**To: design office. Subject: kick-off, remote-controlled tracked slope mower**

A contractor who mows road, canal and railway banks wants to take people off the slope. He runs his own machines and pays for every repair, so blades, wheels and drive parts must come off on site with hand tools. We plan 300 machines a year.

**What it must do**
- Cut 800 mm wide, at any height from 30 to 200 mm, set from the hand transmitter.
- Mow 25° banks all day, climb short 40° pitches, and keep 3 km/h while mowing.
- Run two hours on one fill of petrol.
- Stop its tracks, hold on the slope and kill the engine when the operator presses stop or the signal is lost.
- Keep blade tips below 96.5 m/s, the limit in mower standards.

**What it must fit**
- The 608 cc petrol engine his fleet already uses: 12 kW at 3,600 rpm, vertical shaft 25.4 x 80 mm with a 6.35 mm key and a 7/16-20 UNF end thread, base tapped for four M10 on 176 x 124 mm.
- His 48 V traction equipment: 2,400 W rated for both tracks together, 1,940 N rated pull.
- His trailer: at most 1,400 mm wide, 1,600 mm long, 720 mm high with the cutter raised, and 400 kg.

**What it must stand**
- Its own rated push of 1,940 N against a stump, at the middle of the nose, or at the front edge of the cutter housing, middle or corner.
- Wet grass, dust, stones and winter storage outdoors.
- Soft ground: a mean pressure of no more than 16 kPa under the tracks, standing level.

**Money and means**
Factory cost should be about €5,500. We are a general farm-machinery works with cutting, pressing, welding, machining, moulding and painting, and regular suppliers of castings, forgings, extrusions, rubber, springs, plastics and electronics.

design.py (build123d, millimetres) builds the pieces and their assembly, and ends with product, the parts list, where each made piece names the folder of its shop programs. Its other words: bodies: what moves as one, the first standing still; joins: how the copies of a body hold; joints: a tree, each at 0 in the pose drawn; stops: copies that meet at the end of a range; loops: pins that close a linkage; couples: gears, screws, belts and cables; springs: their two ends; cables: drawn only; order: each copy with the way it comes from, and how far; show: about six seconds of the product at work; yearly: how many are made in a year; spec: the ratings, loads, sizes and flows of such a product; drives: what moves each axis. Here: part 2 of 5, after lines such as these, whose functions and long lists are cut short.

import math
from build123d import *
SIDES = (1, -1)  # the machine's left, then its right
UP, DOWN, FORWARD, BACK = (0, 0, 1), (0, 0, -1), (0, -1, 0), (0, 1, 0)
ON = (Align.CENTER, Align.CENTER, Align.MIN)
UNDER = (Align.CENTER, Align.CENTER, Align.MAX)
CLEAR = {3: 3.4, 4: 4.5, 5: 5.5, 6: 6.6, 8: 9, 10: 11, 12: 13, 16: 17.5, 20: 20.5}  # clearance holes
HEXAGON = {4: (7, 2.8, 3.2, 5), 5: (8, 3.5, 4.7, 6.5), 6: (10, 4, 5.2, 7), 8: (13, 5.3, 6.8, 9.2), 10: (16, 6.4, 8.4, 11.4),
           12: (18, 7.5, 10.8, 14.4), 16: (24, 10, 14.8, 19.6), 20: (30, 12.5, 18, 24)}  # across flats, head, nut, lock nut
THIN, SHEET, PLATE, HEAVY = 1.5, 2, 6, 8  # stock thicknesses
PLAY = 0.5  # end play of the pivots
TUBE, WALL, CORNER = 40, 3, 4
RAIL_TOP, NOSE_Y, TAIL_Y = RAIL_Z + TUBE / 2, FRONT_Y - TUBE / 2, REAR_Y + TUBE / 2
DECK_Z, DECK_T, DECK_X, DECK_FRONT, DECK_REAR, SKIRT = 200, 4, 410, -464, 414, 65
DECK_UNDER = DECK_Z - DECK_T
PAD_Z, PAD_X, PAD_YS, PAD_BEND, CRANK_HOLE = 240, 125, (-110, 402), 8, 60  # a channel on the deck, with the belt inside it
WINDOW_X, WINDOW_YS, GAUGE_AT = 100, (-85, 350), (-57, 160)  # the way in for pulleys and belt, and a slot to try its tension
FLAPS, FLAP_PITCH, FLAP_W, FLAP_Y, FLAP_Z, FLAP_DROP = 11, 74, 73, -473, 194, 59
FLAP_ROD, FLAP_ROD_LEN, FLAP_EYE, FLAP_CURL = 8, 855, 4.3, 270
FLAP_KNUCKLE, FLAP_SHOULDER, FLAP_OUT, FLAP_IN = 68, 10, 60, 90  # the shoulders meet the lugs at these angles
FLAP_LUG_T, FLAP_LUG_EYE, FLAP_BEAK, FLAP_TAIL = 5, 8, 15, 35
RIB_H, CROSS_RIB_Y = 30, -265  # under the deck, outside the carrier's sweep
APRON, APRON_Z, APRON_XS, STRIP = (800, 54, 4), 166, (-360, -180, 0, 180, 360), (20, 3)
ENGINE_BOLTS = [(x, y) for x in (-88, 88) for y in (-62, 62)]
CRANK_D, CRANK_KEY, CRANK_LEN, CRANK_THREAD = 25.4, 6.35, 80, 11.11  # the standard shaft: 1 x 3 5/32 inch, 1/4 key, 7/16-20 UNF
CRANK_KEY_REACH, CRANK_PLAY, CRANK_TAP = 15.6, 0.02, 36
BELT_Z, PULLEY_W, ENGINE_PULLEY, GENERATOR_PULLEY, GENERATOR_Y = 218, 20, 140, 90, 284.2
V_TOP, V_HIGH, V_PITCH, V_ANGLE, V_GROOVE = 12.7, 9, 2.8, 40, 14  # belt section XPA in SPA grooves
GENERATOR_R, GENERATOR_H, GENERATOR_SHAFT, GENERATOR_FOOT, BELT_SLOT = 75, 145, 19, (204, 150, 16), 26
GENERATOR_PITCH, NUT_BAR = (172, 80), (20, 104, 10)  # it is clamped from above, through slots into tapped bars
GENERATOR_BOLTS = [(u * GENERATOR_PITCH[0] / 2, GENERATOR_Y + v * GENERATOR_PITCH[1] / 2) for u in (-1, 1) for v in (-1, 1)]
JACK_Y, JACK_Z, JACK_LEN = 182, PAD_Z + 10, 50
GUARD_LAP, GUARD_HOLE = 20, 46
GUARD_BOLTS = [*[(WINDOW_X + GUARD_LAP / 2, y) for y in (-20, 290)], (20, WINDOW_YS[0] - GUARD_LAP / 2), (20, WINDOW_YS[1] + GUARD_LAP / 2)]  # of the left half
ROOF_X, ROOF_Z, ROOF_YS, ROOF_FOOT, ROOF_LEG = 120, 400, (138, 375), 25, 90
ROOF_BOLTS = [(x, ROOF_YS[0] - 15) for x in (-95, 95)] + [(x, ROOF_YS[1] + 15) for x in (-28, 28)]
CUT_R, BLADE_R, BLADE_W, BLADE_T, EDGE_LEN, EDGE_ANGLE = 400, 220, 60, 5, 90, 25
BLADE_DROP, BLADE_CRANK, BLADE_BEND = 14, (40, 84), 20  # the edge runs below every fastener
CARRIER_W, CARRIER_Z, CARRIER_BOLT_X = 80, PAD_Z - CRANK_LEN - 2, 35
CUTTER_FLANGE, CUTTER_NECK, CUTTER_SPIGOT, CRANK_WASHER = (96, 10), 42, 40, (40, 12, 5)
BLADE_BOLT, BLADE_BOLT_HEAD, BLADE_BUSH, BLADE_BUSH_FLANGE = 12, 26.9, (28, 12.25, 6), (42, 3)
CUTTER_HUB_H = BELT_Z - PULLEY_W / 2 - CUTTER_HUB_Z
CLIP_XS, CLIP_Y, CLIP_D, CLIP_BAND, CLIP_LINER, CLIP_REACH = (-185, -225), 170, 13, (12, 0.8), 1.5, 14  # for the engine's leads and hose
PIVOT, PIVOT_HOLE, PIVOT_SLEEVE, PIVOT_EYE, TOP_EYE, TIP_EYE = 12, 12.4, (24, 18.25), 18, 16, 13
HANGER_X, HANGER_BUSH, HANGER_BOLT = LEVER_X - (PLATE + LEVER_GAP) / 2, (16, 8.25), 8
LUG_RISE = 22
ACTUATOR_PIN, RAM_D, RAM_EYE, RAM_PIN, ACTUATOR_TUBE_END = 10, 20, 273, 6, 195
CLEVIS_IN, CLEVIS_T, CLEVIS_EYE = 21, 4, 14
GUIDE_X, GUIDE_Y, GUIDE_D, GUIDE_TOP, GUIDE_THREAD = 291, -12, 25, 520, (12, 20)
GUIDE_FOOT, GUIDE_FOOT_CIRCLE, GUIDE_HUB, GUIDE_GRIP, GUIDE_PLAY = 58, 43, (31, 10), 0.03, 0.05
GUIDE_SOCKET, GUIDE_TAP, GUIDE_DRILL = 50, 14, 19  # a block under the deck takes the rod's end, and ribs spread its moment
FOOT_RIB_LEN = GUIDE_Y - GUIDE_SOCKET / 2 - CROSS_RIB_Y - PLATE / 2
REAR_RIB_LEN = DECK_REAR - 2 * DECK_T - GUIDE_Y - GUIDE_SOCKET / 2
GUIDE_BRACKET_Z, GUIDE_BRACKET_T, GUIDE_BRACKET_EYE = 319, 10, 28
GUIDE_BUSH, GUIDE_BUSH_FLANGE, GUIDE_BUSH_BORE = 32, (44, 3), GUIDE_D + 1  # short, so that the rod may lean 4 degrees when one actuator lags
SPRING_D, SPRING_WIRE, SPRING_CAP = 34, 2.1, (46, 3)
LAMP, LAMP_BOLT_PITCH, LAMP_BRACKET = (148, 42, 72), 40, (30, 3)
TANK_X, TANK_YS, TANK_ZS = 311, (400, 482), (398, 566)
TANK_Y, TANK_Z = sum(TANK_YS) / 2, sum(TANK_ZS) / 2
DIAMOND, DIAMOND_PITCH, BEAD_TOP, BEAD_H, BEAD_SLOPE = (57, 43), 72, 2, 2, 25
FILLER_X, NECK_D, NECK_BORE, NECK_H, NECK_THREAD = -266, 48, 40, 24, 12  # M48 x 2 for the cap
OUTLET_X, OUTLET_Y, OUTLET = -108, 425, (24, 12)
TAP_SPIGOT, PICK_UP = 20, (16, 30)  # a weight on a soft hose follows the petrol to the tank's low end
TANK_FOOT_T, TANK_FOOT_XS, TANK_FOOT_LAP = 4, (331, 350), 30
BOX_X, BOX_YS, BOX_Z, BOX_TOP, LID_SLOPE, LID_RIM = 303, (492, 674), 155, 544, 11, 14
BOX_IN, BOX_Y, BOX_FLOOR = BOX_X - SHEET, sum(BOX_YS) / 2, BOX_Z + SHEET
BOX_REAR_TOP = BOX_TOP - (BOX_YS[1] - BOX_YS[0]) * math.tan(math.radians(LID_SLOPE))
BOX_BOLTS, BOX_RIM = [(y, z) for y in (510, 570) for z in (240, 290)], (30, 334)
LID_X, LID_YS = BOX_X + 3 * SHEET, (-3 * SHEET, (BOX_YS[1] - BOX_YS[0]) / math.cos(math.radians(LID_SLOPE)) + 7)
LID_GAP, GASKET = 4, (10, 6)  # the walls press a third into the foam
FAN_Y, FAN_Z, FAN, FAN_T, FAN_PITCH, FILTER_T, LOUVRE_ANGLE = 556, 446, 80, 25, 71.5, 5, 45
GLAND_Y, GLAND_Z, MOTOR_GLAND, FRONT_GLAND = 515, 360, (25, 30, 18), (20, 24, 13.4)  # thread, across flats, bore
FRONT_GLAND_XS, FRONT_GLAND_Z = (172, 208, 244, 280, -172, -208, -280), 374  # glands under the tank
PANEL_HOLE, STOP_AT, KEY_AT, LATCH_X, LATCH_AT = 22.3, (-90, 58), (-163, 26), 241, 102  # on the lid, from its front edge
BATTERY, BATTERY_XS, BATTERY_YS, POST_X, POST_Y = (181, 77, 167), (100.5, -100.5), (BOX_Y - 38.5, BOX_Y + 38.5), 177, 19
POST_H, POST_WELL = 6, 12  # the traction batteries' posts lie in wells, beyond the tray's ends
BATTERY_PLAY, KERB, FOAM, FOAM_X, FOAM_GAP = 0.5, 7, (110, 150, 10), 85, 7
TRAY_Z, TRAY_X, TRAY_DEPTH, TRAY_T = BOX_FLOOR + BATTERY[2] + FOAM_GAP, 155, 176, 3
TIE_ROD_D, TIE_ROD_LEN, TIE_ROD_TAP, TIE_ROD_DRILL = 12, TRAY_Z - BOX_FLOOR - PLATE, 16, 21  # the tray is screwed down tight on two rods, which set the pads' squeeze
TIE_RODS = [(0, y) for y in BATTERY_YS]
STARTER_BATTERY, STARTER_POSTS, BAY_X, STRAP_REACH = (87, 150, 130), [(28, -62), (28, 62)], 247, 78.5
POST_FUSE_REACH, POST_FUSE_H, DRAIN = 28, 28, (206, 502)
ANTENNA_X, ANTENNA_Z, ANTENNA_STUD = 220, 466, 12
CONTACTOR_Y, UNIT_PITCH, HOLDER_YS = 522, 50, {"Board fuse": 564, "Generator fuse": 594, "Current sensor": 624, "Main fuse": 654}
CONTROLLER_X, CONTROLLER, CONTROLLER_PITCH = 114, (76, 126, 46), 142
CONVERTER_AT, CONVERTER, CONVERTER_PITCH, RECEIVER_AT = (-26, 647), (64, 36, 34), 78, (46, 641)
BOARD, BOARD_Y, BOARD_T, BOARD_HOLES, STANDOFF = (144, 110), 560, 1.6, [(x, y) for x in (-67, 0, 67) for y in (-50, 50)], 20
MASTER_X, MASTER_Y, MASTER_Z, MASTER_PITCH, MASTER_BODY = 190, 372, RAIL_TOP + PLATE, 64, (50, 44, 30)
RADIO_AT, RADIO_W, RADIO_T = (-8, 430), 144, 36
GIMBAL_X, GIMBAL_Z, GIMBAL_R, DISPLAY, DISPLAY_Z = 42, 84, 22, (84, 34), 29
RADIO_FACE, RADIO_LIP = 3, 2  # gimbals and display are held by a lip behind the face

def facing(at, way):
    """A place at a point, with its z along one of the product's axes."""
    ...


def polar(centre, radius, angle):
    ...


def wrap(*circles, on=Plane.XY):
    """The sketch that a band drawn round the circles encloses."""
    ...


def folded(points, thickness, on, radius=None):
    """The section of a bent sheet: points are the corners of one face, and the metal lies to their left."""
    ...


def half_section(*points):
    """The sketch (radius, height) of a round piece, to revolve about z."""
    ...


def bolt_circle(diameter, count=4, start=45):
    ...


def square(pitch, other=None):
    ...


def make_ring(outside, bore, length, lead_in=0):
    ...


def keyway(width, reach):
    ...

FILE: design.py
def make_spring_cap():
    return make_ring(SPRING_CAP[0], CLEAR[12], SPRING_CAP[1])


def guide_rod_profile():
    """From the end in the socket, over the land that the foot is pressed on, to the thread; the deck's top is z = 0."""
    low, land, top, (thread, length) = -DECK_T - RIB_H, GUIDE_HUB[1], GUIDE_TOP - DECK_Z, GUIDE_THREAD
    slip, tight = (GUIDE_D - GUIDE_PLAY) / 2, (GUIDE_D + GUIDE_GRIP) / 2
    return [(slip - 1, low), (slip, low + 1), (slip, -1), (tight, 0), (tight, land), (slip, land + 1), (slip, top - 0.5), (slip - 0.5, top),
            (thread / 2, top), (thread / 2, top + length - 1.2), (thread / 2 - 1.2, top + length)]


def make_guide_rod():
    profile = guide_rod_profile()
    with BuildPart() as rod:
        revolve(half_section((0, profile[0][1]), *profile, (0, profile[-1][1])), Axis.Z)
    return rod.part


def guide_foot_profile():
    hub, high = GUIDE_HUB
    return [(GUIDE_FOOT / 2, 0), (GUIDE_FOOT / 2, PLATE - 1), (GUIDE_FOOT / 2 - 1, PLATE), (hub / 2, PLATE), (hub / 2, high - 1), (hub / 2 - 1, high)]


def make_guide_foot():
    with BuildPart() as foot:
        revolve(half_section((GUIDE_D / 2, 0), *guide_foot_profile(), (GUIDE_D / 2, GUIDE_HUB[1])), Axis.Z)
        with Locations(*bolt_circle(GUIDE_FOOT_CIRCLE)):
            Cylinder(CLEAR[6] / 2, PLATE, align=ON, mode=Mode.SUBTRACT)
    return foot.part


def make_guide_socket():
    with BuildPart() as socket:
        Box(GUIDE_SOCKET, GUIDE_SOCKET, RIB_H, align=UNDER)
        Cylinder(GUIDE_D / 2, RIB_H, align=UNDER, mode=Mode.SUBTRACT)  # reamed
        with Locations(*bolt_circle(GUIDE_FOOT_CIRCLE)):
            Cylinder(6 / 2, GUIDE_TAP, align=UNDER, mode=Mode.SUBTRACT)  # tapped M6
            Cylinder(5 / 2, GUIDE_DRILL, align=UNDER, mode=Mode.SUBTRACT)
    return socket.part


def guide_bush_profile():
    tight, seat, (flange, thick) = GUIDE_BUSH / 2 + 0.02, GUIDE_BRACKET_T, GUIDE_BUSH_FLANGE
    return [(tight - 0.5, 0), (tight, 1), (tight, seat), (flange / 2, seat), (flange / 2, seat + thick - 0.5), (flange / 2 - 0.5, seat + thick)]


def guide_bush_bore():
    bore, top = GUIDE_BUSH_BORE / 2, guide_bush_profile()[-1][1]
    return [(bore, top), (bore, 1), (bore + 1, 0)]


def make_guide_bush():
    with BuildPart() as bush:
        revolve(half_section(*guide_bush_profile(), *guide_bush_bore()), Axis.Z)
    return bush.part


def make_actuator_housing():
    """The rear pin is the origin, and the ram points to -y."""
    with BuildPart() as housing:
        with BuildSketch(Plane.YZ):
            Circle(11)
            Rectangle(20, 22, align=(Align.MAX, Align.CENTER))
            Circle(ACTUATOR_PIN / 2 + 0.1, mode=Mode.SUBTRACT)
        extrude(amount=CLEVIS_IN / 2 - PLAY, both=True)
        extrude(wrap((0, 0, 20), (0, 36, 22), on=Plane.XZ.offset(20)), 28)  # gear case
        with BuildSketch(Plane.XZ.offset(48)) as tube:
            Rectangle(34, 32)
            chamfer(tube.vertices(), 6)
            with Locations((0, 16)):
                Rectangle(20, 6)  # channel of the limit switches
        extrude(amount=ACTUATOR_TUBE_END - 48)
        with BuildSketch(Plane.XZ.offset(ACTUATOR_TUBE_END)):
            Circle(RAM_D / 2 + 0.1)
        extrude(amount=50 - ACTUATOR_TUBE_END, mode=Mode.SUBTRACT)
    return housing.part


def make_actuator_motor():
    with BuildPart() as motor:
        Cylinder(19.5, 72, align=ON)
        fillet(motor.edges().group_by(Axis.Z)[-1], 3)
        Cylinder(7, 76, align=ON)
        with GridLocations(0, 26, 1, 2):
            Cylinder(2.5, 74, align=ON)  # tie screws
    return motor.part


def make_actuator_ram():
    with BuildPart() as ram:
        with Locations((0, 0, 8)):
            Cylinder(RAM_D / 2, 168, align=UNDER)
        chamfer(ram.edges().group_by(Axis.Z)[-1], 1)
        Cylinder(RAM_PIN / 2 + 0.1, 2 * RAM_D, rotation=(0, 90, 0), mode=Mode.SUBTRACT)
    return ram.part


# Deck and cutter

def guide_bolts():
    return [(s * GUIDE_X + u, GUIDE_Y + v) for s in SIDES for u, v in bolt_circle(GUIDE_FOOT_CIRCLE)]


def guard_bolts():
    return [(s * x, y) for s in SIDES for x, y in GUARD_BOLTS]


def clip_screws():
    return [(x + CLIP_REACH, CLIP_Y) for x in CLIP_XS]


def make_deck_plate():
    with BuildPart() as deck:
        extrude(folded([(DECK_REAR, -SKIRT), (DECK_REAR, 0), (DECK_FRONT, 0)], DECK_T, Plane.YZ), DECK_X, both=True)  # the rear lip is as deep as the sides
        with BuildSketch():
            with Locations((0, sum(WINDOW_YS) / 2)):
                RectangleRounded(2 * WINDOW_X, WINDOW_YS[1] - WINDOW_YS[0], 10)
            with Locations(*[(s * GUIDE_X, GUIDE_Y) for s in SIDES]):
                Circle(GUIDE_D / 2 + 0.5)
            for places, size in ((guide_bolts(), CLEAR[6]), (guard_bolts(), 6), (clip_screws(), 5)):  # the last two are tapped
                with Locations(*places):
                    Circle(size / 2)
        extrude(amount=-DECK_T, mode=Mode.SUBTRACT)
        with Locations(*[(x, DECK_REAR, APRON_Z - DECK_Z) for x in APRON_XS]):
            Cylinder(CLEAR[6] / 2, 3 * DECK_T, rotation=(90, 0, 0), mode=Mode.SUBTRACT)
    return deck.part


def make_deck_side():
    with BuildPart() as side:
        with BuildSketch(Plane.YZ) as outline:
            with Locations((FLAP_Y - 12, DECK_Z - SKIRT)):
                Rectangle(DECK_REAR - FLAP_Y + 12, SKIRT + 2, align=(Align.MIN, Align.MIN))
            fillet(outline.vertices(), 6)
            with Locations((FLAP_Y, FLAP_Z)):
                Circle(FLAP_ROD / 2 + 0.2, mode=Mode.SUBTRACT)
        extrude(amount=DECK_T / 2, both=True)
    return side.part


def make_engine_pad():
    (front, rear), low = PAD_YS, DECK_Z - PAD_Z
    with BuildPart() as pad:
        extrude(folded([(PAD_X, low), (PAD_X, 0), (-PAD_X, 0), (-PAD_X, low)], PLATE, Plane.XZ.offset(-front), PAD_BEND), front - rear)
        with BuildSketch():
            Circle(CRANK_HOLE / 2)
            with Locations(*ENGINE_BOLTS):
                Circle(CLEAR[10] / 2)
            with Locations((0, GENERATOR_Y)):
                SlotCenterToCenter(BELT_SLOT, 34, rotation=90)
            with Locations(*GENERATOR_BOLTS):
                SlotCenterToCenter(BELT_SLOT, CLEAR[8], rotation=90)
            with Locations(GAUGE_AT):
                SlotOverall(40, 8)
            with Locations(*ROOF_BOLTS):
                Circle(6 / 2)  # tapped M6
        extrude(amount=-PLATE, mode=Mode.SUBTRACT)
    return pad.part


def make_pad_end():
    with BuildPart() as end:
        with BuildSketch(Plane.XZ) as outline:
            Rectangle(2 * (PAD_X - PLATE), PAD_Z - PLATE - DECK_Z, align=(Align.CENTER, Align.MIN))
            fillet(outline.vertices().group_by(Axis.Y)[-1], PAD_BEND)
        extrude(amount=DECK_T / 2, both=True)
    return end.part


def make_nut_bar():
    with BuildPart() as bar:
        with BuildSketch():
            RectangleRounded(*NUT_BAR[:2], 3)
            with GridLocations(0, GENERATOR_PITCH[1], 1, 2):
                Circle(8 / 2, mode=Mode.SUBTRACT)  # tapped M8
        extrude(amount=-NUT_BAR[2])
    return bar.part


def make_deck_lug():
    with BuildPart() as lug:
        with BuildSketch(Plane.YZ) as outline:
            Polygon((-24, -LUG_RISE), (24, -LUG_RISE), (11, TIP_EYE), (-11, TIP_EYE), align=None)
            fillet(outline.vertices().group_by(Axis.Y)[-1], 10)
            Circle(CLEAR[HANGER_BOLT] / 2 - 0.25, mode=Mode.SUBTRACT)
        extrude(amount=PLATE / 2, both=True)
    return lug.part


def make_deck_rib(length):
    with BuildPart() as rib:
        Box(length, PLATE, RIB_H, align=UNDER)
    return rib.part


def make_cross_rib():
    return make_deck_rib(2 * DECK_X)


def make_foot_rib():
    return make_deck_rib(FOOT_RIB_LEN)


def make_rear_rib():
    return make_deck_rib(REAR_RIB_LEN)


def make_flap_lug():
    """It carries the rod beside each flap; its beak stops the flap's swing outward, and its tail the swing inward."""
    edge, under, swing = DECK_FRONT - FLAP_Y, DECK_UNDER - FLAP_Z, math.radians(FLAP_OUT)
    face = polar((0, 0), FLAP_EYE + SHEET, math.pi - swing)
    beak = [polar(face, reach, -math.pi / 2 - swing) for reach in (FLAP_BEAK, 0)]
    with BuildPart() as lug:
        with BuildSketch(Plane.YZ) as outline:
            Circle(FLAP_LUG_EYE)
            Polygon((0, -FLAP_EYE), (FLAP_TAIL, -FLAP_EYE), (FLAP_TAIL, under), (edge, under), (edge, FLAP_LUG_EYE), (-10, FLAP_LUG_EYE), *beak, align=None)
            fillet(outline.vertices().sort_by(Axis.X)[:3], 0.8)  # the beak's corners
            Circle(FLAP_ROD / 2 + 0.3, mode=Mode.SUBTRACT)
        extrude(amount=FLAP_LUG_T / 2, both=True)
    return lug.part


def make_jack_lug():
    with BuildPart() as lug:
        with BuildSketch(Plane.XZ) as outline:
            with Locations((0, PAD_Z - JACK_Z)):
                Rectangle(40, 24, align=(Align.CENTER, Align.MIN))
            fillet(outline.vertices().group_by(Axis.Y)[-1], 8)
            Circle(8 / 2, mode=Mode.SUBTRACT)  # tapped M8
        extrude(amount=-HEAVY)
    return lug.part


def make_flap():
    outer = FLAP_EYE + SHEET
    with BuildPart() as flap:
        with BuildSketch(Plane.YZ):
            with BuildLine():
                Polyline((-outer, 0), (-outer, -FLAP_DROP), (-FLAP_EYE, -FLAP_DROP), (-FLAP_EYE, 0))
                eye = CenterArc((0, 0), FLAP_EYE, 180, -FLAP_CURL)
                back = CenterArc((0, 0), outer, 180, -FLAP_CURL)
                Line(eye @ 1, back @ 1)
            make_face()
        extrude(amount=FLAP_KNUCKLE / 2, both=True)
        with Locations((0, -FLAP_EYE - SHEET / 2, -FLAP_SHOULDER)):
            Box(FLAP_W, SHEET, FLAP_DROP - FLAP_SHOULDER, align=UNDER)
    return flap.part


def make_apron():
    wide, high, thick = APRON
    with BuildPart() as apron:
        with BuildSketch():
            with Locations((0, 13 - high / 2)):
                RectangleRounded(wide, high, 4)
            with Locations(*[(x, 0) for x in APRON_XS]):
                Circle(CLEAR[6] / 2, mode=Mode.SUBTRACT)
        extrude(amount=thick)
    return apron.part


def make_apron_strip():
    with BuildPart() as strip:
        with BuildSketch():
            RectangleRounded(APRON[0] - 20, STRIP[0], 3)
            with Locations(*[(x, 0) for x in APRON_XS]):
                Circle(CLEAR[6] / 2, mode=Mode.SUBTRACT)
        extrude(amount=STRIP[1])
    return strip.part


def make_belt_guard():
    """One of the two halves that shut the deck's window; each comes off with the cutter in place."""
    front, rear = WINDOW_YS
    with BuildPart() as guard:
        with BuildSketch() as outline:
            with Locations((PLAY, (front + rear) / 2)):
                Rectangle(WINDOW_X + GUARD_LAP, rear - front + 2 * GUARD_LAP, align=(Align.MIN, Align.CENTER))
            fillet(outline.vertices().group_by(Axis.X)[-1], GUARD_LAP)
            Circle(GUARD_HOLE / 2, mode=Mode.SUBTRACT)
            with Locations(*GUARD_BOLTS):
                Circle(CLEAR[6] / 2, mode=Mode.SUBTRACT)
        extrude(amount=SHEET / 2, both=True)
    return guard.part


def make_p_clip():
    """Band and rubber lining are drawn as one."""
    (wide, thick), bore = CLIP_BAND, CLIP_D / 2
    outside = bore + CLIP_LINER + thick
    with BuildPart() as clip:
        with BuildSketch(Plane.XZ):
            with Locations((0, outside)):
                Circle(outside)
                Circle(bore, mode=Mode.SUBTRACT)
            Rectangle(CLIP_REACH + wide / 2, 2 * thick, align=(Align.MIN, Align.MIN))
        extrude(amount=wide / 2, both=True)
        with Locations((CLIP_REACH, 0)):
            Cylinder(5.3 / 2, 2 * thick, align=ON, mode=Mode.SUBTRACT)
    return clip.part


def make_generator_roof():
    (front, rear), high = ROOF_YS, ROOF_Z - PAD_Z
    section = [(rear + ROOF_FOOT, SHEET), (rear, SHEET), (rear, high), (front, high), (front, SHEET), (front - ROOF_FOOT, SHEET)]
    with BuildPart() as roof:
        extrude(folded(section, SHEET, Plane.YZ), ROOF_X, both=True)
        with Locations(*[(s * (ROOF_LEG + ROOF_X) / 2, rear - 2 * SHEET - 0.5, -1) for s in SIDES]):
            Box(ROOF_X, 2 * ROOF_FOOT, high + 2, align=(Align.CENTER, Align.MIN, Align.MIN), mode=Mode.SUBTRACT)  # the rear leg is narrow
        with Locations(*ROOF_BOLTS):
            Cylinder(CLEAR[6] / 2, 3 * SHEET, mode=Mode.SUBTRACT)
    return roof.part


def cutter_hub_profile():
    (flange, thick), spigot = CUTTER_FLANGE, CUTTER_SPIGOT / 2
    return [(spigot - 0.5, -HEAVY), (spigot, 0.5 - HEAVY), (spigot, 0), (flange / 2, 0), (flange / 2, thick), (CUTTER_NECK / 2, thick),
            (CUTTER_NECK / 2, CUTTER_HUB_H - 0.5), (CUTTER_NECK / 2 - 0.5, CUTTER_HUB_H)]


def make_cutter_hub():
    bore = CRANK_D / 2 + CRANK_PLAY
    with BuildPart() as hub:
        revolve(half_section((bore, -HEAVY), *cutter_hub_profile(), (bore, CUTTER_HUB_H)), Axis.Z)
        extrude(keyway(CRANK_KEY, CRANK_KEY_REACH), CUTTER_HUB_H, both=True, mode=Mode.SUBTRACT)
        with GridLocations(2 * CARRIER_BOLT_X, 0, 2, 1):
            Cylinder(10 / 2, CUTTER_FLANGE[1], align=ON, mode=Mode.SUBTRACT)  # tapped M10
    return hub.part


def make_blade_carrier():
    with BuildPart() as carrier:
        with BuildSketch():
            add(wrap((BLADE_R, 0, BLADE_W / 2), (0, 0, CARRIER_W / 2), (-BLADE_R, 0, BLADE_W / 2), (0, 0, CARRIER_W / 2)))
            Circle(CUTTER_SPIGOT / 2 + 0.15, mode=Mode.SUBTRACT)
            with GridLocations(2 * CARRIER_BOLT_X, 0, 2, 1):
                Circle(CLEAR[10] / 2, mode=Mode.SUBTRACT)
            with GridLocations(2 * BLADE_R, 0, 2, 1):
                Circle(BLADE_BOLT / 2, mode=Mode.SUBTRACT)  # tapped M12
        extrude(amount=HEAVY)
    return carrier.part


def blade_tip():
    return math.sqrt(CUT_R ** 2 - (BLADE_W / 2) ** 2) - BLADE_R


def make_blade_blank():
    near, far = BLADE_CRANK
    with BuildPart() as blank:
        extrude(folded([(0, BLADE_DROP), (near, BLADE_DROP), (far, 0), (blade_tip(), 0)], BLADE_T, Plane.XZ, BLADE_BEND), BLADE_W / 2, both=True)
        with Locations((0, 0, BLADE_DROP)):
            Cylinder(BLADE_W / 2, BLADE_T, align=ON)
            Cylinder(BLADE_BUSH[0] / 2 + 0.2, BLADE_T, align=ON, mode=Mode.SUBTRACT)
    return blank.part


def make_blade():
    run = BLADE_T / math.tan(math.radians(EDGE_ANGLE))
    with BuildPart() as blade:
        add(make_blade_blank())
        with BuildSketch(Plane.YZ.offset(blade_tip())):
            Polygon((-BLADE_W / 2, 0), (run - BLADE_W / 2, BLADE_T), (-BLADE_W / 2, BLADE_T), align=None)
        extrude(amount=-EDGE_LEN, mode=Mode.SUBTRACT)  # the ground edge leads; the cutter turns clockwise from above
    return blade.part


def blade_bush_profile():
    (body, _, length), (flange, thick) = BLADE_BUSH, BLADE_BUSH_FLANGE
    return [(flange / 2, -thick), (flange / 2, 0), (body / 2, 0), (body / 2, length - 0.5), (body / 2 - 0.5, length)]


def blade_bush_sink():
    """The seat of an ISO 10642 head, which ends flush with the flange."""
    head, bore, face = BLADE_BOLT_HEAD / 2, BLADE_BUSH[1] / 2, -BLADE_BUSH_FLANGE[1]
    return [(head, face), (bore, face + head - bore)]


def make_blade_bush():
    with BuildPart() as bush:
        revolve(half_section(*blade_bush_sink()[::-1], *blade_bush_profile(), (BLADE_BUSH[1] / 2, BLADE_BUSH[2])), Axis.Z)
    return bush.part


def make_pulley(pitch_d, bore, key_w, key_reach):
    rim, slope = pitch_d / 2 + V_PITCH, math.tan(math.radians(V_ANGLE / 2))
    half = [(bore / 2, PULLEY_W / 2), (rim, PULLEY_W / 2), (rim, V_TOP / 2), (rim - V_GROOVE, V_TOP / 2 - V_GROOVE * slope)]
    with BuildPart() as pulley:
        revolve(half_section(*[(r, -z) for r, z in half], *half[::-1]), Axis.Z)
        extrude(keyway(key_w, key_reach), PULLEY_W, both=True, mode=Mode.SUBTRACT)
    return pulley.part


def make_v_belt():
    low = V_TOP / 2 - V_HIGH * math.tan(math.radians(V_ANGLE / 2))
    path = wrap((0, 0, ENGINE_PULLEY / 2), (0, GENERATOR_Y, GENERATOR_PULLEY / 2)).face().outer_wire()
    with BuildPart() as belt:
        with BuildSketch(Plane(path @ 0, (path % 0).cross(Vector(UP)), path % 0)):
            Polygon((V_PITCH, -V_TOP / 2), (V_PITCH, V_TOP / 2), (V_PITCH - V_HIGH, low), (V_PITCH - V_HIGH, -low), align=None)
        sweep(path=path)
    return belt.part


def make_generator_stator():
    wide, long, thick = GENERATOR_FOOT
    with BuildPart() as stator:
        with BuildSketch():
            RectangleRounded(wide, long, 35)
            with Locations(*square(*GENERATOR_PITCH)):
                Circle(CLEAR[8] / 2, mode=Mode.SUBTRACT)
        extrude(amount=thick)
        with BuildSketch(Plane.XY.offset(thick)):
            Circle(GENERATOR_R - 7)
            with PolarLocations(GENERATOR_R - 5, 24):
                Rectangle(9.8, 4)
        extrude(amount=GENERATOR_H - thick - 25)
        Cylinder(GENERATOR_R - 12, GENERATOR_H, align=ON)  # rectifier and regulator
        with Locations((GENERATOR_R - 5, 0, GENERATOR_H - 50)):
            Box(30, 44, 40, align=ON)  # terminal box
        with Locations((0, 0, thick)):
            Cylinder(42, 100, align=ON, mode=Mode.SUBTRACT)
        Cylinder(12.6, 135, align=ON, mode=Mode.SUBTRACT)
    return stator.part


def make_generator_rotor():
    shoulder, end = BELT_Z + PULLEY_W / 2 - PAD_Z, BELT_Z - PULLEY_W / 2 - PAD_Z + 1
    with BuildPart() as rotor:
        revolve(half_section((0, end), (GENERATOR_SHAFT / 2, end), (GENERATOR_SHAFT / 2, shoulder), (12.5, shoulder), (12.5, 16.2), (41.5, 16.2),
                             (41.5, 115.8), (12.5, 115.8), (12.5, 134), (0, 134)), Axis.Z)
        with Locations((GENERATOR_SHAFT / 2 - 0.5, 0, end + 1)):
            Box(6, 6, 15, align=ON)  # key
        with Locations((0, 0, end)):
            Cylinder(6 / 2, 18, align=ON, mode=Mode.SUBTRACT)
    return rotor.part


# Engine: a bought unit, drawn from the middle of its base

SHROUD_Z, SHROUD_TOP, GRILLE_R, GRILLE_TOP = 166, 262, 93, 300
SHROUD_ROWS = [(122, -62, 76, 234, 20), (104, -98, 110, 250, 26), (66, -113, 124, 257, 28), (0, -112, 126, 259, 28), (-75, -106, 122, 257, 28),
               (-145, -98, 117, 249, 28), (-200, -88, 111, 231, 26), (-236, -79, 106, 206, 20), (-254, -72, 101, 182, 12)]  # y, from x, to x, top, radius
CROWN, CROWN_XS = [(-60, 262), (-150, 254), (-205, 234), (-240, 209), (-257, 180)], (-62, 92)  # y, z of the raised middle panel
STARTER_AT, FILTER_Z, DIPSTICK_AT, SOLENOID_AT, PUMP_AT = (-139, -66), 115, (150, 88), (-22, 44), (-138, 34, 178)
CASE_X, HEAD_XS, HEAD_ZS, HEAD_Y = 105, (-2, 102), (61, 158), -245


def make_engine_block():
    middle, mid_z = sum(HEAD_XS) / 2, sum(HEAD_ZS) / 2
    with BuildPart() as block:
        with BuildSketch():
            RectangleRounded(2 * CASE_X, 190, 28)
        extrude(amount=SHROUD_Z)
        with BuildSketch(Plane.XY.offset(10)):
            RectangleRounded(2 * CASE_X + 10, 200, 33)
        extrude(amount=10)  # sump flange
        with Locations((middle, -90, mid_z)):
            Box(84, -HEAD_Y - 90, 76, align=(Align.CENTER, Align.MAX, Align.CENTER))
        with Locations(*[(middle, y, mid_z) for y in range(-104, -200, -10)]):
            Box(HEAD_XS[1] - HEAD_XS[0], 3, HEAD_ZS[1] - HEAD_ZS[0])  # cooling fins
        with Locations((middle, HEAD_Y, mid_z)):
            Box(HEAD_XS[1] - HEAD_XS[0], 42, HEAD_ZS[1] - HEAD_ZS[0], align=(Align.CENTER, Align.MIN, Align.CENTER))
        with Locations(facing((-CASE_X, 0, FILTER_Z), (-1, 0, 0))):
            Cylinder(35, 22, align=ON)  # filter boss
        with Locations((*STARTER_AT, 138)):
            Cylinder(29, 56, align=ON)
            Cylinder(31, 6, align=ON)
            with Locations((24, 0, 0)):
                Box(34, 30, 27, align=ON)
            with Locations(facing((4, -22, 40), FORWARD), facing((20, -14, 40), FORWARD)):
                Cylinder(7, 11, align=ON)  # the starter's studs and their bosses
                Cylinder(3.5, 17, align=ON)
            Cylinder(20, 56, align=ON, mode=Mode.SUBTRACT)
        with Locations((PUMP_AT[0], PUMP_AT[1], 152)):
            Box(24, 44, 50, align=ON)  # fuel pump
            with Locations(facing((0, -22, 22), FORWARD)):
                Cylinder(9, 8, align=ON)
                Cylinder(4, 13, align=ON)
            with Locations((20, 0, 0)):
                Box(30, 30, 12, align=ON)
        with Locations(facing((HEAD_XS[1], -222, 106), (1, 0, 0))):
            Cylinder(15, 70, align=ON)  # carburettor
            Cylinder(5, 105, align=ON)
        with Locations((140, -222, 58)):
            Cylinder(21, 38, align=ON)
        with Locations((152, -196, 106)):
            Box(36, 60, 30, align=ON)  # inlet elbow
        with Locations((*DIPSTICK_AT, 76)):
            Cylinder(10, 168, align=ON)
            with Locations((-28, -18, 2)):
                Box(70, 22, 22, rotation=(0, 0, 32), align=ON)
        with Locations(*ENGINE_BOLTS):
            Cylinder(10 / 2, 22, align=ON, mode=Mode.SUBTRACT)
        Cylinder(17.6, SHROUD_Z, align=ON, mode=Mode.SUBTRACT)
        with Locations((0, 0, 36)):
            Cylinder(66, 80, align=ON, mode=Mode.SUBTRACT)
    return block.part


def make_engine_crankshaft():
    end, shoulder = -CRANK_LEN, BELT_Z + PULLEY_W / 2 - PAD_Z
    with BuildPart() as crank:
        revolve(half_section((0, end), (CRANK_D / 2 - 1, end), (CRANK_D / 2, end + 1), (CRANK_D / 2, shoulder), (17.5, shoulder), (17.5, 36.2), (64, 36.2),
                             (64, 115.8), (17.5, 115.8), (17.5, 181), (84, 181), (84, 228), (0, 228)), Axis.Z)
        with Locations((0, 0, 228)), PolarLocations(60, 16):
            Box(46, 2, 30, align=ON)  # flywheel fan
        with Locations((CRANK_D / 2 - 0.6, 0, end + 2)):
            Box(CRANK_KEY, CRANK_KEY, shoulder - end - 3, align=ON)  # key
        with Locations((0, 0, end)):
            Cylinder(CRANK_THREAD / 2, CRANK_TAP, align=ON, mode=Mode.SUBTRACT)
    return crank.part


def crown_section(x, lift, up_to=0):
    with BuildSketch(Plane.YZ.offset(x)) as section:
        with BuildLine():
            curve = Spline(*[(y - lift / 2, z + lift) for y, z in CROWN])
            Polyline(curve @ 1, (-230, CROWN[-1][1]), (CROWN[0][0], CROWN[-1][1]), curve @ 0)
        make_face()
        with Locations((up_to, SHROUD_Z)):
            Rectangle(300, 300, align=(Align.MAX, Align.MIN), mode=Mode.INTERSECT)
    return section.sketch

def make_engine_shroud():
    with BuildPart() as shroud:
        for y, x0, x1, top, radius in SHROUD_ROWS:
            with BuildSketch(Plane.XZ.offset(-y)):
                with Locations(((x0 + x1) / 2, top)):
                    RectangleRounded(x1 - x0, top - SHROUD_Z + 40, radius, align=(Align.CENTER, Align.MAX))
        loft()
        split(bisect_by=Plane.XY.offset(SHROUD_Z))
        extrude(crown_section(CROWN_XS[0], 0), CROWN_XS[1] - CROWN_XS[0])
        for x in range(-38, 80, 12):
            extrude(crown_section(x, 1, CROWN[2][0] + 2), 9)  # ribs on the nose
        for x in (-45, 80):
            extrude(crown_section(x, 1.5, -118), 2)  # the borders of the sunk panel
        with Locations(facing((-100, 62, 214), (-1, 0, 0)), facing((-76, -200, 176), (-1, 0, 0))):
            Cylinder(7, 15, align=ON)  # screws
            Cylinder(4.5, 19, align=ON)
        revolve(half_section((0, 236), (GRILLE_R + 18, 236), (GRILLE_R + 16, SHROUD_TOP), (GRILLE_R + 7, SHROUD_TOP + 4), (GRILLE_R + 6, SHROUD_TOP + 12),
                             (0, SHROUD_TOP + 12)), Axis.Z)
        Cylinder(GRILLE_R - 5, GRILLE_TOP, align=ON, mode=Mode.SUBTRACT)
    return shroud.part


def make_engine_grille():
    base = SHROUD_TOP + 12
    with BuildPart() as grille:
        with BuildSketch(Plane.XY.offset(GRILLE_TOP)):
            Circle(GRILLE_R - 3)
            for radius in range(GRILLE_R - 8, 16, -9):
                Circle(radius, mode=Mode.SUBTRACT)
                Circle(radius - 5.5)
            with PolarLocations(GRILLE_R / 2, 12):
                Rectangle(GRILLE_R - 10, 3)
        extrude(amount=-3)
        revolve(half_section((GRILLE_R - 3, base), (GRILLE_R, base), (GRILLE_R, GRILLE_TOP - 3), (GRILLE_R - 3, GRILLE_TOP), (GRILLE_R - 5, GRILLE_TOP),
                             (GRILLE_R - 5, GRILLE_TOP - 3), (GRILLE_R - 3, GRILLE_TOP - 4)), Axis.Z)
        with Locations((0, 0, base + 4)), PolarLocations(GRILLE_R, 72):
            Box(9, 3.5, GRILLE_TOP - base - 9, align=ON, mode=Mode.SUBTRACT)
        with Locations((0, 0, base)), PolarLocations(GRILLE_R + 1, 4, 45):
            Box(6, 13, GRILLE_TOP - base - 4, align=ON)  # clips
    return grille.part


def make_engine_valve_cover():
    wide, high = HEAD_XS[1] - HEAD_XS[0], HEAD_ZS[1] - HEAD_ZS[0]
    with BuildPart() as cover:
        with BuildSketch():
            RectangleRounded(wide, high, 10)
        extrude(amount=6)
        with BuildSketch(Plane.XY.offset(6)):
            RectangleRounded(wide - 16, high - 18, 8)
        with BuildSketch(Plane.XY.offset(36)):
            with Locations((0, -4)):
                RectangleRounded(wide - 24, high - 42, 6)
        loft(ruled=True)
        with BuildSketch():
            with Locations(*square(wide - 13, high - 13)):
                RegularPolygon(5, 6)
        extrude(amount=11)
    return cover.part


def make_engine_air_cleaner():
    with BuildPart() as cleaner:
        Box(92, 180, 96, align=ON)
        fillet(cleaner.edges().filter_by(Axis.Z), 38)
        fillet(cleaner.edges().group_by(Axis.Z)[-1], 30)
        with BuildSketch(Plane.XY.offset(22)):
            RectangleRounded(96, 184, 40)
        extrude(amount=5)  # the lid's rim
        with Locations((0, -72, 62)):
            Cylinder(19, 40, align=ON, mode=Mode.SUBTRACT)
            Cylinder(15, 24, align=ON)  # knob
            Box(5, 28, 34, align=ON)
        with Locations((0, 8, 96)), GridLocations(10, 0, 3, 1):
            Box(2, 90, 2, mode=Mode.SUBTRACT)
    return cleaner.part


def make_engine_muffler():
    with BuildPart() as muffler:
        Box(84, 136, 108)
        fillet(muffler.edges(), 22)
        with BuildSketch(Plane.YZ):
            RectangleRounded(144, 116, 26)
        extrude(amount=1.5, both=True)  # the seam of its two shells
        for y in (-34, -24, 24, 34):
            with BuildSketch(Plane.XZ.offset(y)):
                RectangleRounded(87, 111, 23.5)
            extrude(amount=2, both=True)  # pressed beads
        with Locations(facing((-20, -44, -32), (-1, 0, 0))):
            Cylinder(12, 46, align=ON)  # tailpipe
            Cylinder(10.5, 46, align=ON, mode=Mode.SUBTRACT)
        with Locations(facing((36, -50, 8), (1, 0, 0))):
            Cylinder(14, 66, align=ON)  # pipe from the head
        with Locations(*[facing((-40, y, 22), (-1, 0, 0)) for y in (-38, 38)]):
            Cylinder(5, 17, align=ON)  # posts of the guard
        for z in (-54, -29, -4, 22, 46):
            with BuildLine() as hoop:
                FilletPolyline((20, -78, z), (-57, -78, z), (-57, 70, z), radius=12)
            with BuildSketch(Plane(hoop.wire() @ 0, z_dir=hoop.wire() % 0)):
                Circle(1.6)
            sweep(path=hoop.wire())
        for y in (-58, -20, 20, 62):
            with BuildLine() as rib:
                FilletPolyline((36, y, 63), (-55, y, 63), (-55, y, -58), radius=12)
            with BuildSketch(Plane(rib.wire() @ 0, z_dir=rib.wire() % 0)):
                Circle(1.5)
            sweep(path=rib.wire())
        with Locations(*[(x, 2, 65) for x in (-38, -12, 14, 32)]):
            Cylinder(1.4, 136, rotation=(90, 0, 0))
    return muffler.part


def make_engine_starter():
    with BuildPart() as starter:
        revolve(half_section((0, 66), (22, 66), (22, 138), (20, 138), (20, 194), (28, 194), (28, 228), (19, 246), (15, 258), (0, 260)), Axis.Z)
    return starter.part


def make_engine_oil_filter():
    with BuildPart() as can:
        Cylinder(33, 62, align=ON)
        fillet(can.edges().group_by(Axis.Z)[-1], 8)
        Cylinder(34.5, 6, align=ON)
    return can.part


def make_engine_dipstick():
    with BuildPart() as cap:
        with BuildSketch():
            SlotOverall(52, 26, rotation=70)
        extrude(amount=16)
        fillet(cap.edges().group_by(Axis.Z)[-1], 5)
    return cap.part


def make_engine_solenoid():
    with BuildPart() as solenoid:
        Cylinder(19, 42, align=ON)
        chamfer(solenoid.edges().group_by(Axis.Z)[-1], 3)
    return solenoid.part


def make_engine_terminal_boot():
    with BuildPart() as boot:
        Cylinder(12, 20, align=ON)
        fillet(boot.edges().group_by(Axis.Z)[-1], 7)
        with Locations((16, 0, 9)):
            Cone(8, 5.5, 30, rotation=(0, 90, 0))
    return boot.part


def make_engine_controls():
    """Throttle plate, servo and choke knob."""
    with BuildPart() as controls:
        with Locations((CASE_X, 25, 156)):
            Box(125, 44, 4, align=(Align.MIN, Align.CENTER, Align.MIN))
        with Locations((215, 72, 156)):
            Box(30, 130, 4, align=ON)
        with Locations((205, 60, 160)):
            Box(22, 42, 38, align=ON)
        with Locations((215, 125, 160)):
            Cylinder(3.5, 90, align=ON)
        with Locations((215, 125, 246)):
            Cone(13, 17, 32, align=ON)
        fillet(controls.edges().group_by(Axis.Z)[-1], 5)
    return controls.part


# Tank

def diamond_beads():
    """The three linked diamonds, as a ridge on z = 0."""
    (long, high), run = DIAMOND, BEAD_H / math.tan(math.radians(BEAD_SLOPE))
    inradius = long * high / math.hypot(long, high)
    with BuildPart() as beads:
        for x in (-DIAMOND_PITCH, 0, DIAMOND_PITCH):
            with BuildPart() as bead:
                for way, mode in ((1, Mode.ADD), (-1, Mode.SUBTRACT)):
                    for z, half in ((0, BEAD_TOP / 2 + run), (BEAD_H, BEAD_TOP / 2)):
                        grown = 1 + way * half / inradius
                        with BuildSketch(Plane.XY.offset(z)):
                            Polygon((x + long * grown, 0), (x, high * grown), (x - long * grown, 0), (x, -high * grown), align=None)
                    loft(ruled=True, mode=mode)
    return beads.part


def make_tank_front():
    beads = diamond_beads()
    with BuildPart() as front:
        Box(2 * (TANK_X - THIN), TANK_ZS[1] - TANK_ZS[0], THIN, align=UNDER)
        add(beads)
        add(Pos(0, 0, -THIN) * beads, mode=Mode.SUBTRACT)
    return front.part


def make_tank_shell():
    (low, high), (front, rear) = [z - TANK_Z for z in TANK_ZS], [y - TANK_Y for y in TANK_YS]
    with BuildPart() as shell:
        extrude(folded([(front + THIN, low), (rear, low), (rear, high), (front + THIN, high)], THIN, Plane.YZ), TANK_X - THIN, both=True)
        with Locations((FILLER_X, 0, high)):
            Cylinder(NECK_BORE / 2, 4 * THIN, mode=Mode.SUBTRACT)
        with Locations((OUTLET_X, OUTLET_Y - TANK_Y, low)):
            Cylinder(CLEAR[12] / 2, 4 * THIN, mode=Mode.SUBTRACT)
    return shell.part


def make_tank_end():
    with BuildPart() as end:
        with BuildSketch(Plane.YZ) as outline:
            Rectangle(TANK_YS[1] - TANK_YS[0], TANK_ZS[1] - TANK_ZS[0])
            fillet(outline.vertices().group_by(Axis.X)[-1], 2 * THIN)
        extrude(amount=THIN / 2, both=True)
    return end.part


def make_tank_foot():
    with BuildPart() as foot:
        section = [(0, TANK_ZS[0] + TANK_FOOT_LAP - RAIL_TOP), (0, 0), (TANK_FOOT_XS[1] + 11 - TANK_X, 0)]
        extrude(folded(section, TANK_FOOT_T, Plane.XZ), TUBE / 2 - 2, both=True)
        with Locations(*[(x - TANK_X, 0) for x in TANK_FOOT_XS]):
            Cylinder(CLEAR[8] / 2, 3 * TANK_FOOT_T, mode=Mode.SUBTRACT)
    return foot.part


def neck_profile():
    relief = NECK_H - NECK_THREAD
    return [(NECK_D / 2, 0), (NECK_D / 2, relief - 4), (NECK_D / 2 - 1.5, relief - 4), (NECK_D / 2 - 1.5, relief), (NECK_D / 2, relief),
            (NECK_D / 2, NECK_H - 1.5), (NECK_D / 2 - 1.5, NECK_H)]


def make_filler_neck():
    with BuildPart() as neck:
        revolve(half_section((NECK_BORE / 2, 0), *neck_profile(), (NECK_BORE / 2, NECK_H)), Axis.Z)
    return neck.part


def make_outlet_boss():  # tapped M12
    return make_ring(OUTLET[0], 12, OUTLET[1], 0.5)


def make_filler_cap():
    with BuildPart() as cap:
        revolve(half_section((NECK_D / 2, -NECK_THREAD), (31, -NECK_THREAD), (33, -6), (30, 0), (20, 3), (16, 3), (15, 5), (0, 6), (0, 0), (NECK_D / 2, 0)), Axis.Z)
        with Locations((0, 0, -6)), PolarLocations(35, 12):
            Cylinder(4, 16, mode=Mode.SUBTRACT)
    return cap.part


def make_fuel_tap():
    with BuildPart() as tap:
        Cylinder(12 / 2, 10, align=ON)
        Cylinder(3.2, TAP_SPIGOT, align=ON)
        with BuildSketch():
            RegularPolygon(9.5, 6)
        extrude(amount=-7)
        Cylinder(8, 26, align=UNDER)
        with Locations(facing((0, 0, -18), (-1, 0, 0))):
            Cylinder(4, 26, align=ON)
        with Locations((0, -11, -16)):
            Box(5, 8, 20)  # handle
        with Locations((0, 0, -20)):
            Cylinder(2.5, TAP_SPIGOT + 20, align=ON, mode=Mode.SUBTRACT)
        with Locations(facing((0, 0, -18), (-1, 0, 0))):
            Cylinder(2.4, 26, align=ON, mode=Mode.SUBTRACT)
    return tap.part


def make_fuel_pick_up():
    across, long = PICK_UP
    with BuildPart() as weight:
        Cylinder(across / 2, long - 8, align=UNDER)
        fillet(weight.edges().filter_by(GeomType.CIRCLE), 3)
        Cylinder(3.2, 8, align=ON)
        Cylinder(2.4, 2 * long, mode=Mode.SUBTRACT)
    return weight.part


# Control box

def floor_holes():
    """The bolts of the starter battery's strap, then the screws of the contactor and the holders."""
    ties = [(-BAY_X, BOX_Y + s * STRAP_REACH) for s in SIDES]
    return ties, [(BAY_X + s * UNIT_PITCH / 2, y) for y in (CONTACTOR_Y, *HOLDER_YS.values()) for s in SIDES]


def make_box_back():
    (ties, screws), drains = floor_holes(), [(s * DRAIN[0], DRAIN[1]) for s in SIDES]
    with BuildPart() as back:
        extrude(folded([(BOX_YS[0], BOX_Z), (BOX_YS[1], BOX_Z), (BOX_YS[1], BOX_REAR_TOP)], SHEET, Plane.YZ), BOX_IN, both=True)
        for places, size in ((ties, 6), (screws, 5), (drains, 6)):
            with Locations(*[(x, y, BOX_Z) for x, y in places]):
                Cylinder(CLEAR[size] / 2, 3 * SHEET, mode=Mode.SUBTRACT)
        with Locations((ANTENNA_X, BOX_YS[1], ANTENNA_Z)):
            Cylinder(CLEAR[ANTENNA_STUD] / 2, 3 * SHEET, rotation=(90, 0, 0), mode=Mode.SUBTRACT)
    return back.part


def make_box_front():
    with BuildPart() as front:
        with BuildSketch(Plane.XZ):
            with Locations((0, BOX_FLOOR)):
                Rectangle(2 * BOX_IN, BOX_TOP - PLAY - BOX_FLOOR, align=(Align.CENTER, Align.MIN))
            with Locations(*[(x, FRONT_GLAND_Z) for x in FRONT_GLAND_XS]):
                Circle(FRONT_GLAND[0] / 2 + 0.2, mode=Mode.SUBTRACT)
        extrude(amount=-SHEET)
    return front.part


def make_box_side():
    with BuildPart() as side:
        with BuildSketch(Plane.YZ) as outline:
            Polygon((BOX_YS[0], BOX_Z), (BOX_YS[1], BOX_Z), (BOX_YS[1], BOX_REAR_TOP), (BOX_YS[0], BOX_TOP), align=None)
            fillet(outline.vertices().sort_by_distance((BOX_YS[1], BOX_Z))[0], 2 * SHEET)
            with Locations(*BOX_BOLTS):
                Circle(CLEAR[8] / 2, mode=Mode.SUBTRACT)
            with Locations((GLAND_Y, GLAND_Z)):
                Circle(MOTOR_GLAND[0] / 2 + 0.2, mode=Mode.SUBTRACT)
            with Locations((FAN_Y, FAN_Z)):
                with Locations(*square(FAN_PITCH)):
                    Circle(CLEAR[4] / 2, mode=Mode.SUBTRACT)
                for u in range(-30, 31, 12):
                    with Locations(polar((0, 0), u, math.radians(LOUVRE_ANGLE + 90))):
                        SlotOverall(2 * math.sqrt((FAN / 2 - 2) ** 2 - u ** 2), 7, rotation=LOUVRE_ANGLE, mode=Mode.SUBTRACT)
        extrude(amount=SHEET / 2, both=True)
    return side.part


def make_box_rim():
    with BuildPart() as rim:
        Box(SHEET, *BOX_RIM, align=(Align.CENTER, Align.MAX, Align.MIN))
    return rim.part


def make_box_lid():
    """Its underside is z = 0, and the box's front wall y = 0."""
    (front, rear), relief = LID_YS, 2 * SHEET + 0.5
    with BuildPart() as lid:
        extrude(folded([(LID_X, -LID_RIM), (LID_X, SHEET), (-LID_X, SHEET), (-LID_X, -LID_RIM)], SHEET, Plane.XZ.offset(-front - relief)), front - rear + 2 * relief)
        extrude(folded([(rear, -LID_RIM), (rear, SHEET), (front, SHEET), (front, -LID_RIM)], SHEET, Plane.YZ), LID_X - relief, both=True)
        with BuildSketch():
            with Locations(STOP_AT, KEY_AT):
                Circle(PANEL_HOLE / 2)
            with Locations(*[(s * LATCH_X, LATCH_AT) for s in SIDES]):
                Circle(CLEAR[6] / 2 + 0.2)
        extrude(amount=SHEET, mode=Mode.SUBTRACT)
    return lid.part


def make_lid_gasket():
    (wide, thick), across, deep = GASKET, 2 * LID_X - 4 * SHEET, LID_YS[1] - LID_YS[0] - 4 * SHEET
    with BuildPart() as gasket:
        with BuildSketch():
            with Locations((0, sum(LID_YS) / 2)):
                RectangleRounded(across, deep, 3)
                Rectangle(across - 2 * wide, deep - 2 * wide, mode=Mode.SUBTRACT)
        extrude(amount=-thick)
    return gasket.part


def make_lid_tab():
    with BuildPart() as tab:
        extrude(folded([(BOX_IN - LATCH_X, -30), (BOX_IN - LATCH_X, -12), (22, 0), (-14, 0)], SHEET, Plane.XZ), 14, both=True)  # it dips under the gasket
        Cylinder(8.7 / 2, 3 * SHEET, mode=Mode.SUBTRACT)  # for an M6 clinch nut
    return tab.part


def tray_studs():
    return [(s * CONTROLLER_X, BOX_Y + v * CONTROLLER_PITCH / 2) for s in SIDES for v in SIDES] + \
           [(CONVERTER_AT[0] + u * CONVERTER_PITCH / 2, CONVERTER_AT[1]) for u in SIDES]


def board_screws():
    return [(x, BOARD_Y + y) for x, y in BOARD_HOLES]


def make_electrics_tray():  # holds the batteries down
    front, rear = BOX_Y - TRAY_DEPTH / 2, BOX_Y + TRAY_DEPTH / 2
    with BuildPart() as tray:
        extrude(folded([(front, 14), (front, 0), (rear, 0), (rear, 14)], TRAY_T, Plane.YZ), TRAY_X, both=True)
        with BuildSketch():
            with Locations(*TIE_RODS):
                Circle(CLEAR[6] / 2)
            with Locations(*tray_studs()):
                Circle(4 / 2)
            with Locations(*board_screws()):
                Circle(4.2 / 2)
        extrude(amount=TRAY_T, mode=Mode.SUBTRACT)
    return tray.part


def make_battery_frame():  # a kerb round each pair of traction batteries
    wide, deep = BATTERY[0] + 2 * BATTERY_PLAY, BATTERY_YS[1] - BATTERY_YS[0] + BATTERY[1] + 2 * BATTERY_PLAY
    with BuildPart() as frame:
        with BuildSketch():
            with Locations((0, BOX_Y)):
                RectangleRounded(2 * (BATTERY_XS[0] + KERB) + wide, deep + 2 * KERB, KERB)
            with Locations(*[(x, BOX_Y) for x in BATTERY_XS]):
                RectangleRounded(wide, deep, 2, mode=Mode.SUBTRACT)
        extrude(amount=PLATE)
    return frame.part


def make_tie_rod():
    with BuildPart() as rod:
        Cylinder(TIE_ROD_D / 2, TIE_ROD_LEN, align=UNDER)
        Cylinder(6 / 2, TIE_ROD_TAP, align=UNDER, mode=Mode.SUBTRACT)  # tapped M6
        Cylinder(5 / 2, TIE_ROD_DRILL, align=UNDER, mode=Mode.SUBTRACT)
    return rod.part


def make_battery_pad():
    with BuildPart() as pad:
        Box(*FOAM, align=UNDER)
    return pad.part


def make_battery_strap():
    with BuildPart() as strap:
        half, thick = STARTER_BATTERY[0] / 2 + STRIP[1] + 0.2, STRIP[1]
        extrude(folded([(half, -18), (half, thick), (-half, thick), (-half, -18)], thick, Plane.XZ), 10, both=True)
        with BuildSketch():
            RectangleRounded(20, 2 * STRAP_REACH + 14, 4)
            with GridLocations(0, 2 * STRAP_REACH, 1, 2):
                Circle(CLEAR[6] / 2, mode=Mode.SUBTRACT)
        extrude(amount=STRIP[1])
    return strap.part


def make_relay_board():
    with BuildPart() as board:
        with BuildSketch():
            Rectangle(*BOARD)
            with Locations(*BOARD_HOLES):
                Circle(3.2 / 2, mode=Mode.SUBTRACT)
        extrude(amount=BOARD_T)
    return board.part


def make_battery(size, posts, well=0):
    with BuildPart() as battery:
        Box(*size, align=ON)
        fillet(battery.edges().filter_by(Axis.Z), 4)
        fillet(battery.edges().group_by(Axis.Z)[-1], 3.2)
        with Locations(*[(x, y, size[2] - well) for x, y in posts]):
            if well:
                Box(32, 20, well, align=ON, mode=Mode.SUBTRACT)
            Box(12, 10, POST_H, align=ON)
        with Locations(*[(x, y, size[2] - well + POST_H) for x, y in posts]):
            Cylinder(5 / 2, POST_H + 2, align=UNDER, mode=Mode.SUBTRACT)  # tapped M5
    return battery.part


def make_post_fuse():
    with BuildPart() as fuse:
        with BuildSketch():
            with Locations((0, POST_FUSE_REACH / 2)):
                SlotCenterToCenter(POST_FUSE_REACH, 12, rotation=90)
            Circle(CLEAR[5] / 2, mode=Mode.SUBTRACT)
        extrude(amount=2)
        with Locations((0, POST_FUSE_REACH)):
            Box(20, 20, POST_FUSE_H - 8, align=ON)
            Cylinder(3, POST_FUSE_H, align=ON)
    return fuse.part


def make_antenna():
    with BuildPart() as antenna:
        Cylinder(23, 14, align=ON)
        fillet(antenna.edges().group_by(Axis.Z)[-1], 6)
        Cylinder(ANTENNA_STUD / 2, 12, align=UNDER)
    return antenna.part


def make_eared_unit(size, pitch, along_x, fins=0):
    """A cased module with an ear for an M4 stud at each end."""
    turn = 0 if along_x else 90
    with BuildPart() as unit:
        Box(*size, align=ON)
        fillet(unit.edges().filter_by(Axis.Z), 3)
        with BuildSketch():
            SlotCenterToCenter(pitch, 12, rotation=turn)
            with PolarLocations(pitch / 2, 2, turn):
                Circle(CLEAR[4] / 2, mode=Mode.SUBTRACT)
        extrude(amount=3)
        if fins:
            with Locations((0, 0, size[2])), GridLocations(0, 8, 1, fins):
                Box(size[0], 4, 16, mode=Mode.SUBTRACT)
    return unit.part


def make_contactor():
    with BuildPart() as contactor:
        Box(UNIT_PITCH + 16, 44, 10, align=ON)
        Cylinder(20, 58, align=ON)
        with GridLocations(22, 0, 2, 1):
            Cylinder(4, 70, align=ON)
        with GridLocations(UNIT_PITCH, 0, 2, 1):
            Cylinder(5 / 2, 10, align=ON, mode=Mode.SUBTRACT)
    return contactor.part


def make_fuse_holder():
    with BuildPart() as holder:
        Box(UNIT_PITCH + 26, 24, 30, align=ON)
        with GridLocations(UNIT_PITCH, 0, 2, 1):
            Cylinder(4, 42, align=ON)
            Cylinder(5 / 2, 12, align=ON, mode=Mode.SUBTRACT)
    return holder.part


def make_receiver():
    with BuildPart() as receiver:
        Box(26, 46, 14, align=ON)
        fillet(receiver.edges().filter_by(Axis.Z), 3)
    return receiver.part


def make_fan():
    with BuildPart() as fan:
        with BuildSketch():
            RectangleRounded(FAN, FAN, 4)
            Circle(FAN / 2 - 2, mode=Mode.SUBTRACT)
            Circle(17)
            with PolarLocations(26, 7):
                Rectangle(26, 4, rotation=15)
            with Locations(*square(FAN_PITCH)):
                Circle(4 / 2, mode=Mode.SUBTRACT)
        extrude(amount=FAN_T)
    return fan.part


def make_fan_filter():
    """The frame and grid; the mat in them is left undrawn."""
    with BuildPart() as frame:
        with BuildSketch():
            RectangleRounded(FAN, FAN, 4)
            Circle(FAN / 2 - 2, mode=Mode.SUBTRACT)
            with PolarLocations(0, 4, 0, 180):
                Rectangle(FAN - 2, 2)
            with Locations(*square(FAN_PITCH)):
                Circle(CLEAR[4] / 2, mode=Mode.SUBTRACT)
        extrude(amount=FILTER_T)
    return frame.part


def master_spindle():
    return half_section((0, -14), (7, -14), (7, -10), (5, -10), (5, 0), (0, 0))


def make_master_switch():
    with BuildPart() as switch:
        with BuildSketch():
            SlotCenterToCenter(MASTER_PITCH, 14)
            with GridLocations(MASTER_PITCH, 0, 2, 1):
                Circle(CLEAR[5] / 2, mode=Mode.SUBTRACT)
        extrude(amount=4)
        Box(*MASTER_BODY, align=ON)
        revolve(Pos(0, 0, MASTER_BODY[2]) * master_spindle(), Axis.Z, mode=Mode.SUBTRACT)
    return switch.part


def make_master_knob():
    with BuildPart() as knob:
        Cone(18, 16, 16, align=ON)
        Box(10, 40, 28, rotation=(0, 0, 60), align=ON)
        fillet(knob.edges().group_by(Axis.Z)[-1], 3)
        revolve(master_spindle(), Axis.Z)
    return knob.part


def make_panel_switch_body(collar_h, deep):
    """The fixed part of a 22 mm panel switch: collar on z = 0, threaded barrel and contact block below."""
    with BuildPart() as body:
        Cylinder(29.5 / 2, collar_h, align=ON)
        fillet(body.edges().group_by(Axis.Z)[-1], 1.2)
        Cylinder(22 / 2, 13, align=UNDER)
        with Locations((0, 0, -13)):
            Box(15, 15, deep - 13, align=UNDER)
    return body.part


def make_stop_body():
    with BuildPart() as body:
        add(make_panel_switch_body(11, 47))
        with Locations((0, 0, 11)):
            Cylinder(9.15, 14, align=UNDER, mode=Mode.SUBTRACT)
    return body.part


def make_stop_head():
    with BuildPart() as head:
        with Locations((0, 0, 16)):
            Cylinder(16, 15, align=ON)
        fillet(head.edges().group_by(Axis.Z)[-1], 4)
        with Locations((0, 0, 2)):
            Cylinder(9, 15, align=ON)
    return head.part


def make_key_switch():
    with BuildPart() as switch:
        add(make_panel_switch_body(12, 42))
        Cylinder(10, 20, align=ON)
        with Locations((0, 0, 25)):
            Cylinder(11, 5, rotation=(90, 0, 0))  # the key's bow
    return switch.part


def make_cable_gland(thread, flats, bore):
    with BuildPart() as gland:
        for z, high in ((0, 5), (8, 12)):
            with BuildSketch(Plane.XY.offset(z)):
                RegularPolygon(flats / 2, 6, major_radius=False)
            extrude(amount=high)
        Cylinder(thread / 2 + 0.5, 25, align=ON)
        Cylinder(thread / 2, 8, align=UNDER)
        Cylinder(bore / 2, 60, mode=Mode.SUBTRACT)
    return gland.part


def make_lamp():
    """Its back is y = 0."""
    wide, deep, high = LAMP
    with BuildPart() as lamp:
        with BuildSketch(Plane.XZ):
            RectangleRounded(wide, high, 6)
        extrude(amount=deep)
        with Locations((0, -deep, 0)), GridLocations(23, 0, 6, 1), Locations((0, 0, 16), (0, 0, -16)):
            Cone(4, 14, 12, rotation=(90, 0, 0), mode=Mode.SUBTRACT)  # reflectors
        with GridLocations(100, 0, 2, 1), GridLocations(10, 0, 4, 1):
            Box(5, 14, high, mode=Mode.SUBTRACT)  # cooling fins
        with GridLocations(LAMP_BOLT_PITCH, 0, 2, 1):
            Cylinder(6 / 2, 26, rotation=(90, 0, 0), mode=Mode.SUBTRACT)
    return lamp.part


def make_transmitter():
    half = [(RADIO_W / 2 - 9, 5), (RADIO_W / 2, 28), (RADIO_W / 2, 100), (RADIO_W / 2 - 7, 128), (32, 136), (24, 147)]
    with BuildPart() as case:
        with BuildSketch(Plane.XZ) as outline:
            Polygon(*half, *[(-x, z) for x, z in half[::-1]], align=None)
            fillet(outline.vertices(), 9)
        extrude(amount=RADIO_T / 2, both=True)
        fillet([e for f in case.faces().filter_by(Axis.Y) for e in f.edges()], 4)
        with GridLocations(2 * GIMBAL_X + 6, 0, 2, 1):
            Box(10, RADIO_T - 2, 10, align=ON)  # feet
        with BuildSketch(Plane.XZ.offset(RADIO_T / 2)):
            with Locations(*[(s * GIMBAL_X, GIMBAL_Z) for s in SIDES]):
                Circle(GIMBAL_R)
            with Locations((0, DISPLAY_Z)):
                RectangleRounded(*DISPLAY, 3)
            with Locations((0, GIMBAL_Z + 8)):
                RectangleRounded(26, 34, 6)
        extrude(amount=-RADIO_FACE, mode=Mode.SUBTRACT)
        with BuildSketch(Plane.XZ.offset(RADIO_T / 2 - RADIO_FACE)):
            with Locations(*[(s * GIMBAL_X, GIMBAL_Z) for s in SIDES]):
                Circle(GIMBAL_R + RADIO_LIP)
            with Locations((0, DISPLAY_Z)):
                Rectangle(DISPLAY[0] + 2 * RADIO_LIP, DISPLAY[1] + 2 * RADIO_LIP)
        extrude(amount=-RADIO_LIP, mode=Mode.SUBTRACT)
        with BuildSketch(Plane.XZ.offset(RADIO_T / 2)):
            with Locations((0, 138)):
                RectangleRounded(32, 8, 2)
            with Locations((0, 53)):
                Rectangle(RADIO_W - 12, 1)  # the face plate's seam
            for s in SIDES:
                Polygon(*[(s * x, z) for x, z in ((28, 110), (60, 110), (58, 119), (25, 124))[::s]], align=None)  # the switches' wells
        extrude(amount=-1, mode=Mode.SUBTRACT)
        with Locations(*[(s * RADIO_W / 2, -RADIO_T / 2, z) for s in SIDES for z in (24, 34, 44)]):
            Box(46, 2, 2, mode=Mode.SUBTRACT)  # grips
        with Locations(facing((0, -RADIO_T / 2, 66), FORWARD)):
            Cylinder(5, 3)  # power button
        with Locations(*[(s * x, -6, 120) for s in SIDES for x in (44, 58)]):
            Cylinder(2.2, 20, align=ON)  # toggles
        with Locations(*[(x, -RADIO_T / 2, 117) for x in (-46, -10, 10, 46)]):
            Cylinder(5, 12, rotation=(90, 0, 0))  # knobs
    return case.part


def make_transmitter_gimbal():
    with BuildPart() as gimbal:
        revolve(half_section((0, 0), (GIMBAL_R, 0), (GIMBAL_R, 4), (15, 4), (9, 8), (2, 9), (2, 18), (4, 18), (4, 28), (0, 28)), Axis.Z)
        Cylinder(GIMBAL_R + RADIO_LIP, RADIO_LIP, align=UNDER)
    return gimbal.part


def make_transmitter_display():
    with BuildPart() as display:
        with BuildSketch():
            RectangleRounded(*DISPLAY, 3)
        extrude(amount=RADIO_FACE)
        Box(DISPLAY[0] + 2 * RADIO_LIP, DISPLAY[1] + 2 * RADIO_LIP, RADIO_LIP, align=UNDER)
        with Locations((0, 0, RADIO_FACE)):
            Box(DISPLAY[0] - 32, DISPLAY[1] - 6, 1, mode=Mode.SUBTRACT)  # the screen
        with GridLocations(DISPLAY[0] - 13, 10, 2, 3):
            Cylinder(4, 5, align=ON)  # keys
    return display.part


# Standard parts

def hexagon_blank(flats, high):
    with BuildPart() as blank:
        with BuildSketch():
            RegularPolygon(flats / 2, 6, major_radius=False)
        extrude(amount=high)
        edge = 0.062 * flats
        revolve(half_section((0, 0), (flats / 2, 0), (0.58 * flats, edge), (0.58 * flats, high - edge), (flats / 2, high), (0, high)), Axis.Z, mode=Mode.INTERSECT)
    return blank.part


def make_bolt(d, length, flats=None, head=None):
    with BuildPart() as bolt:
        add(hexagon_blank(flats or HEXAGON[d][0], head or HEXAGON[d][1]))
        Cylinder(d / 2, length, align=UNDER)
        chamfer(bolt.edges().group_by(Axis.Z)[0], 0.6)
    return bolt.part


def make_nut(d, high=None, flats=None):
    with BuildPart() as nut:
        add(hexagon_blank(flats or HEXAGON[d][0], high or HEXAGON[d][2]))
        Cylinder(d / 2, 2 * d, align=ON, mode=Mode.SUBTRACT)
    return nut.part
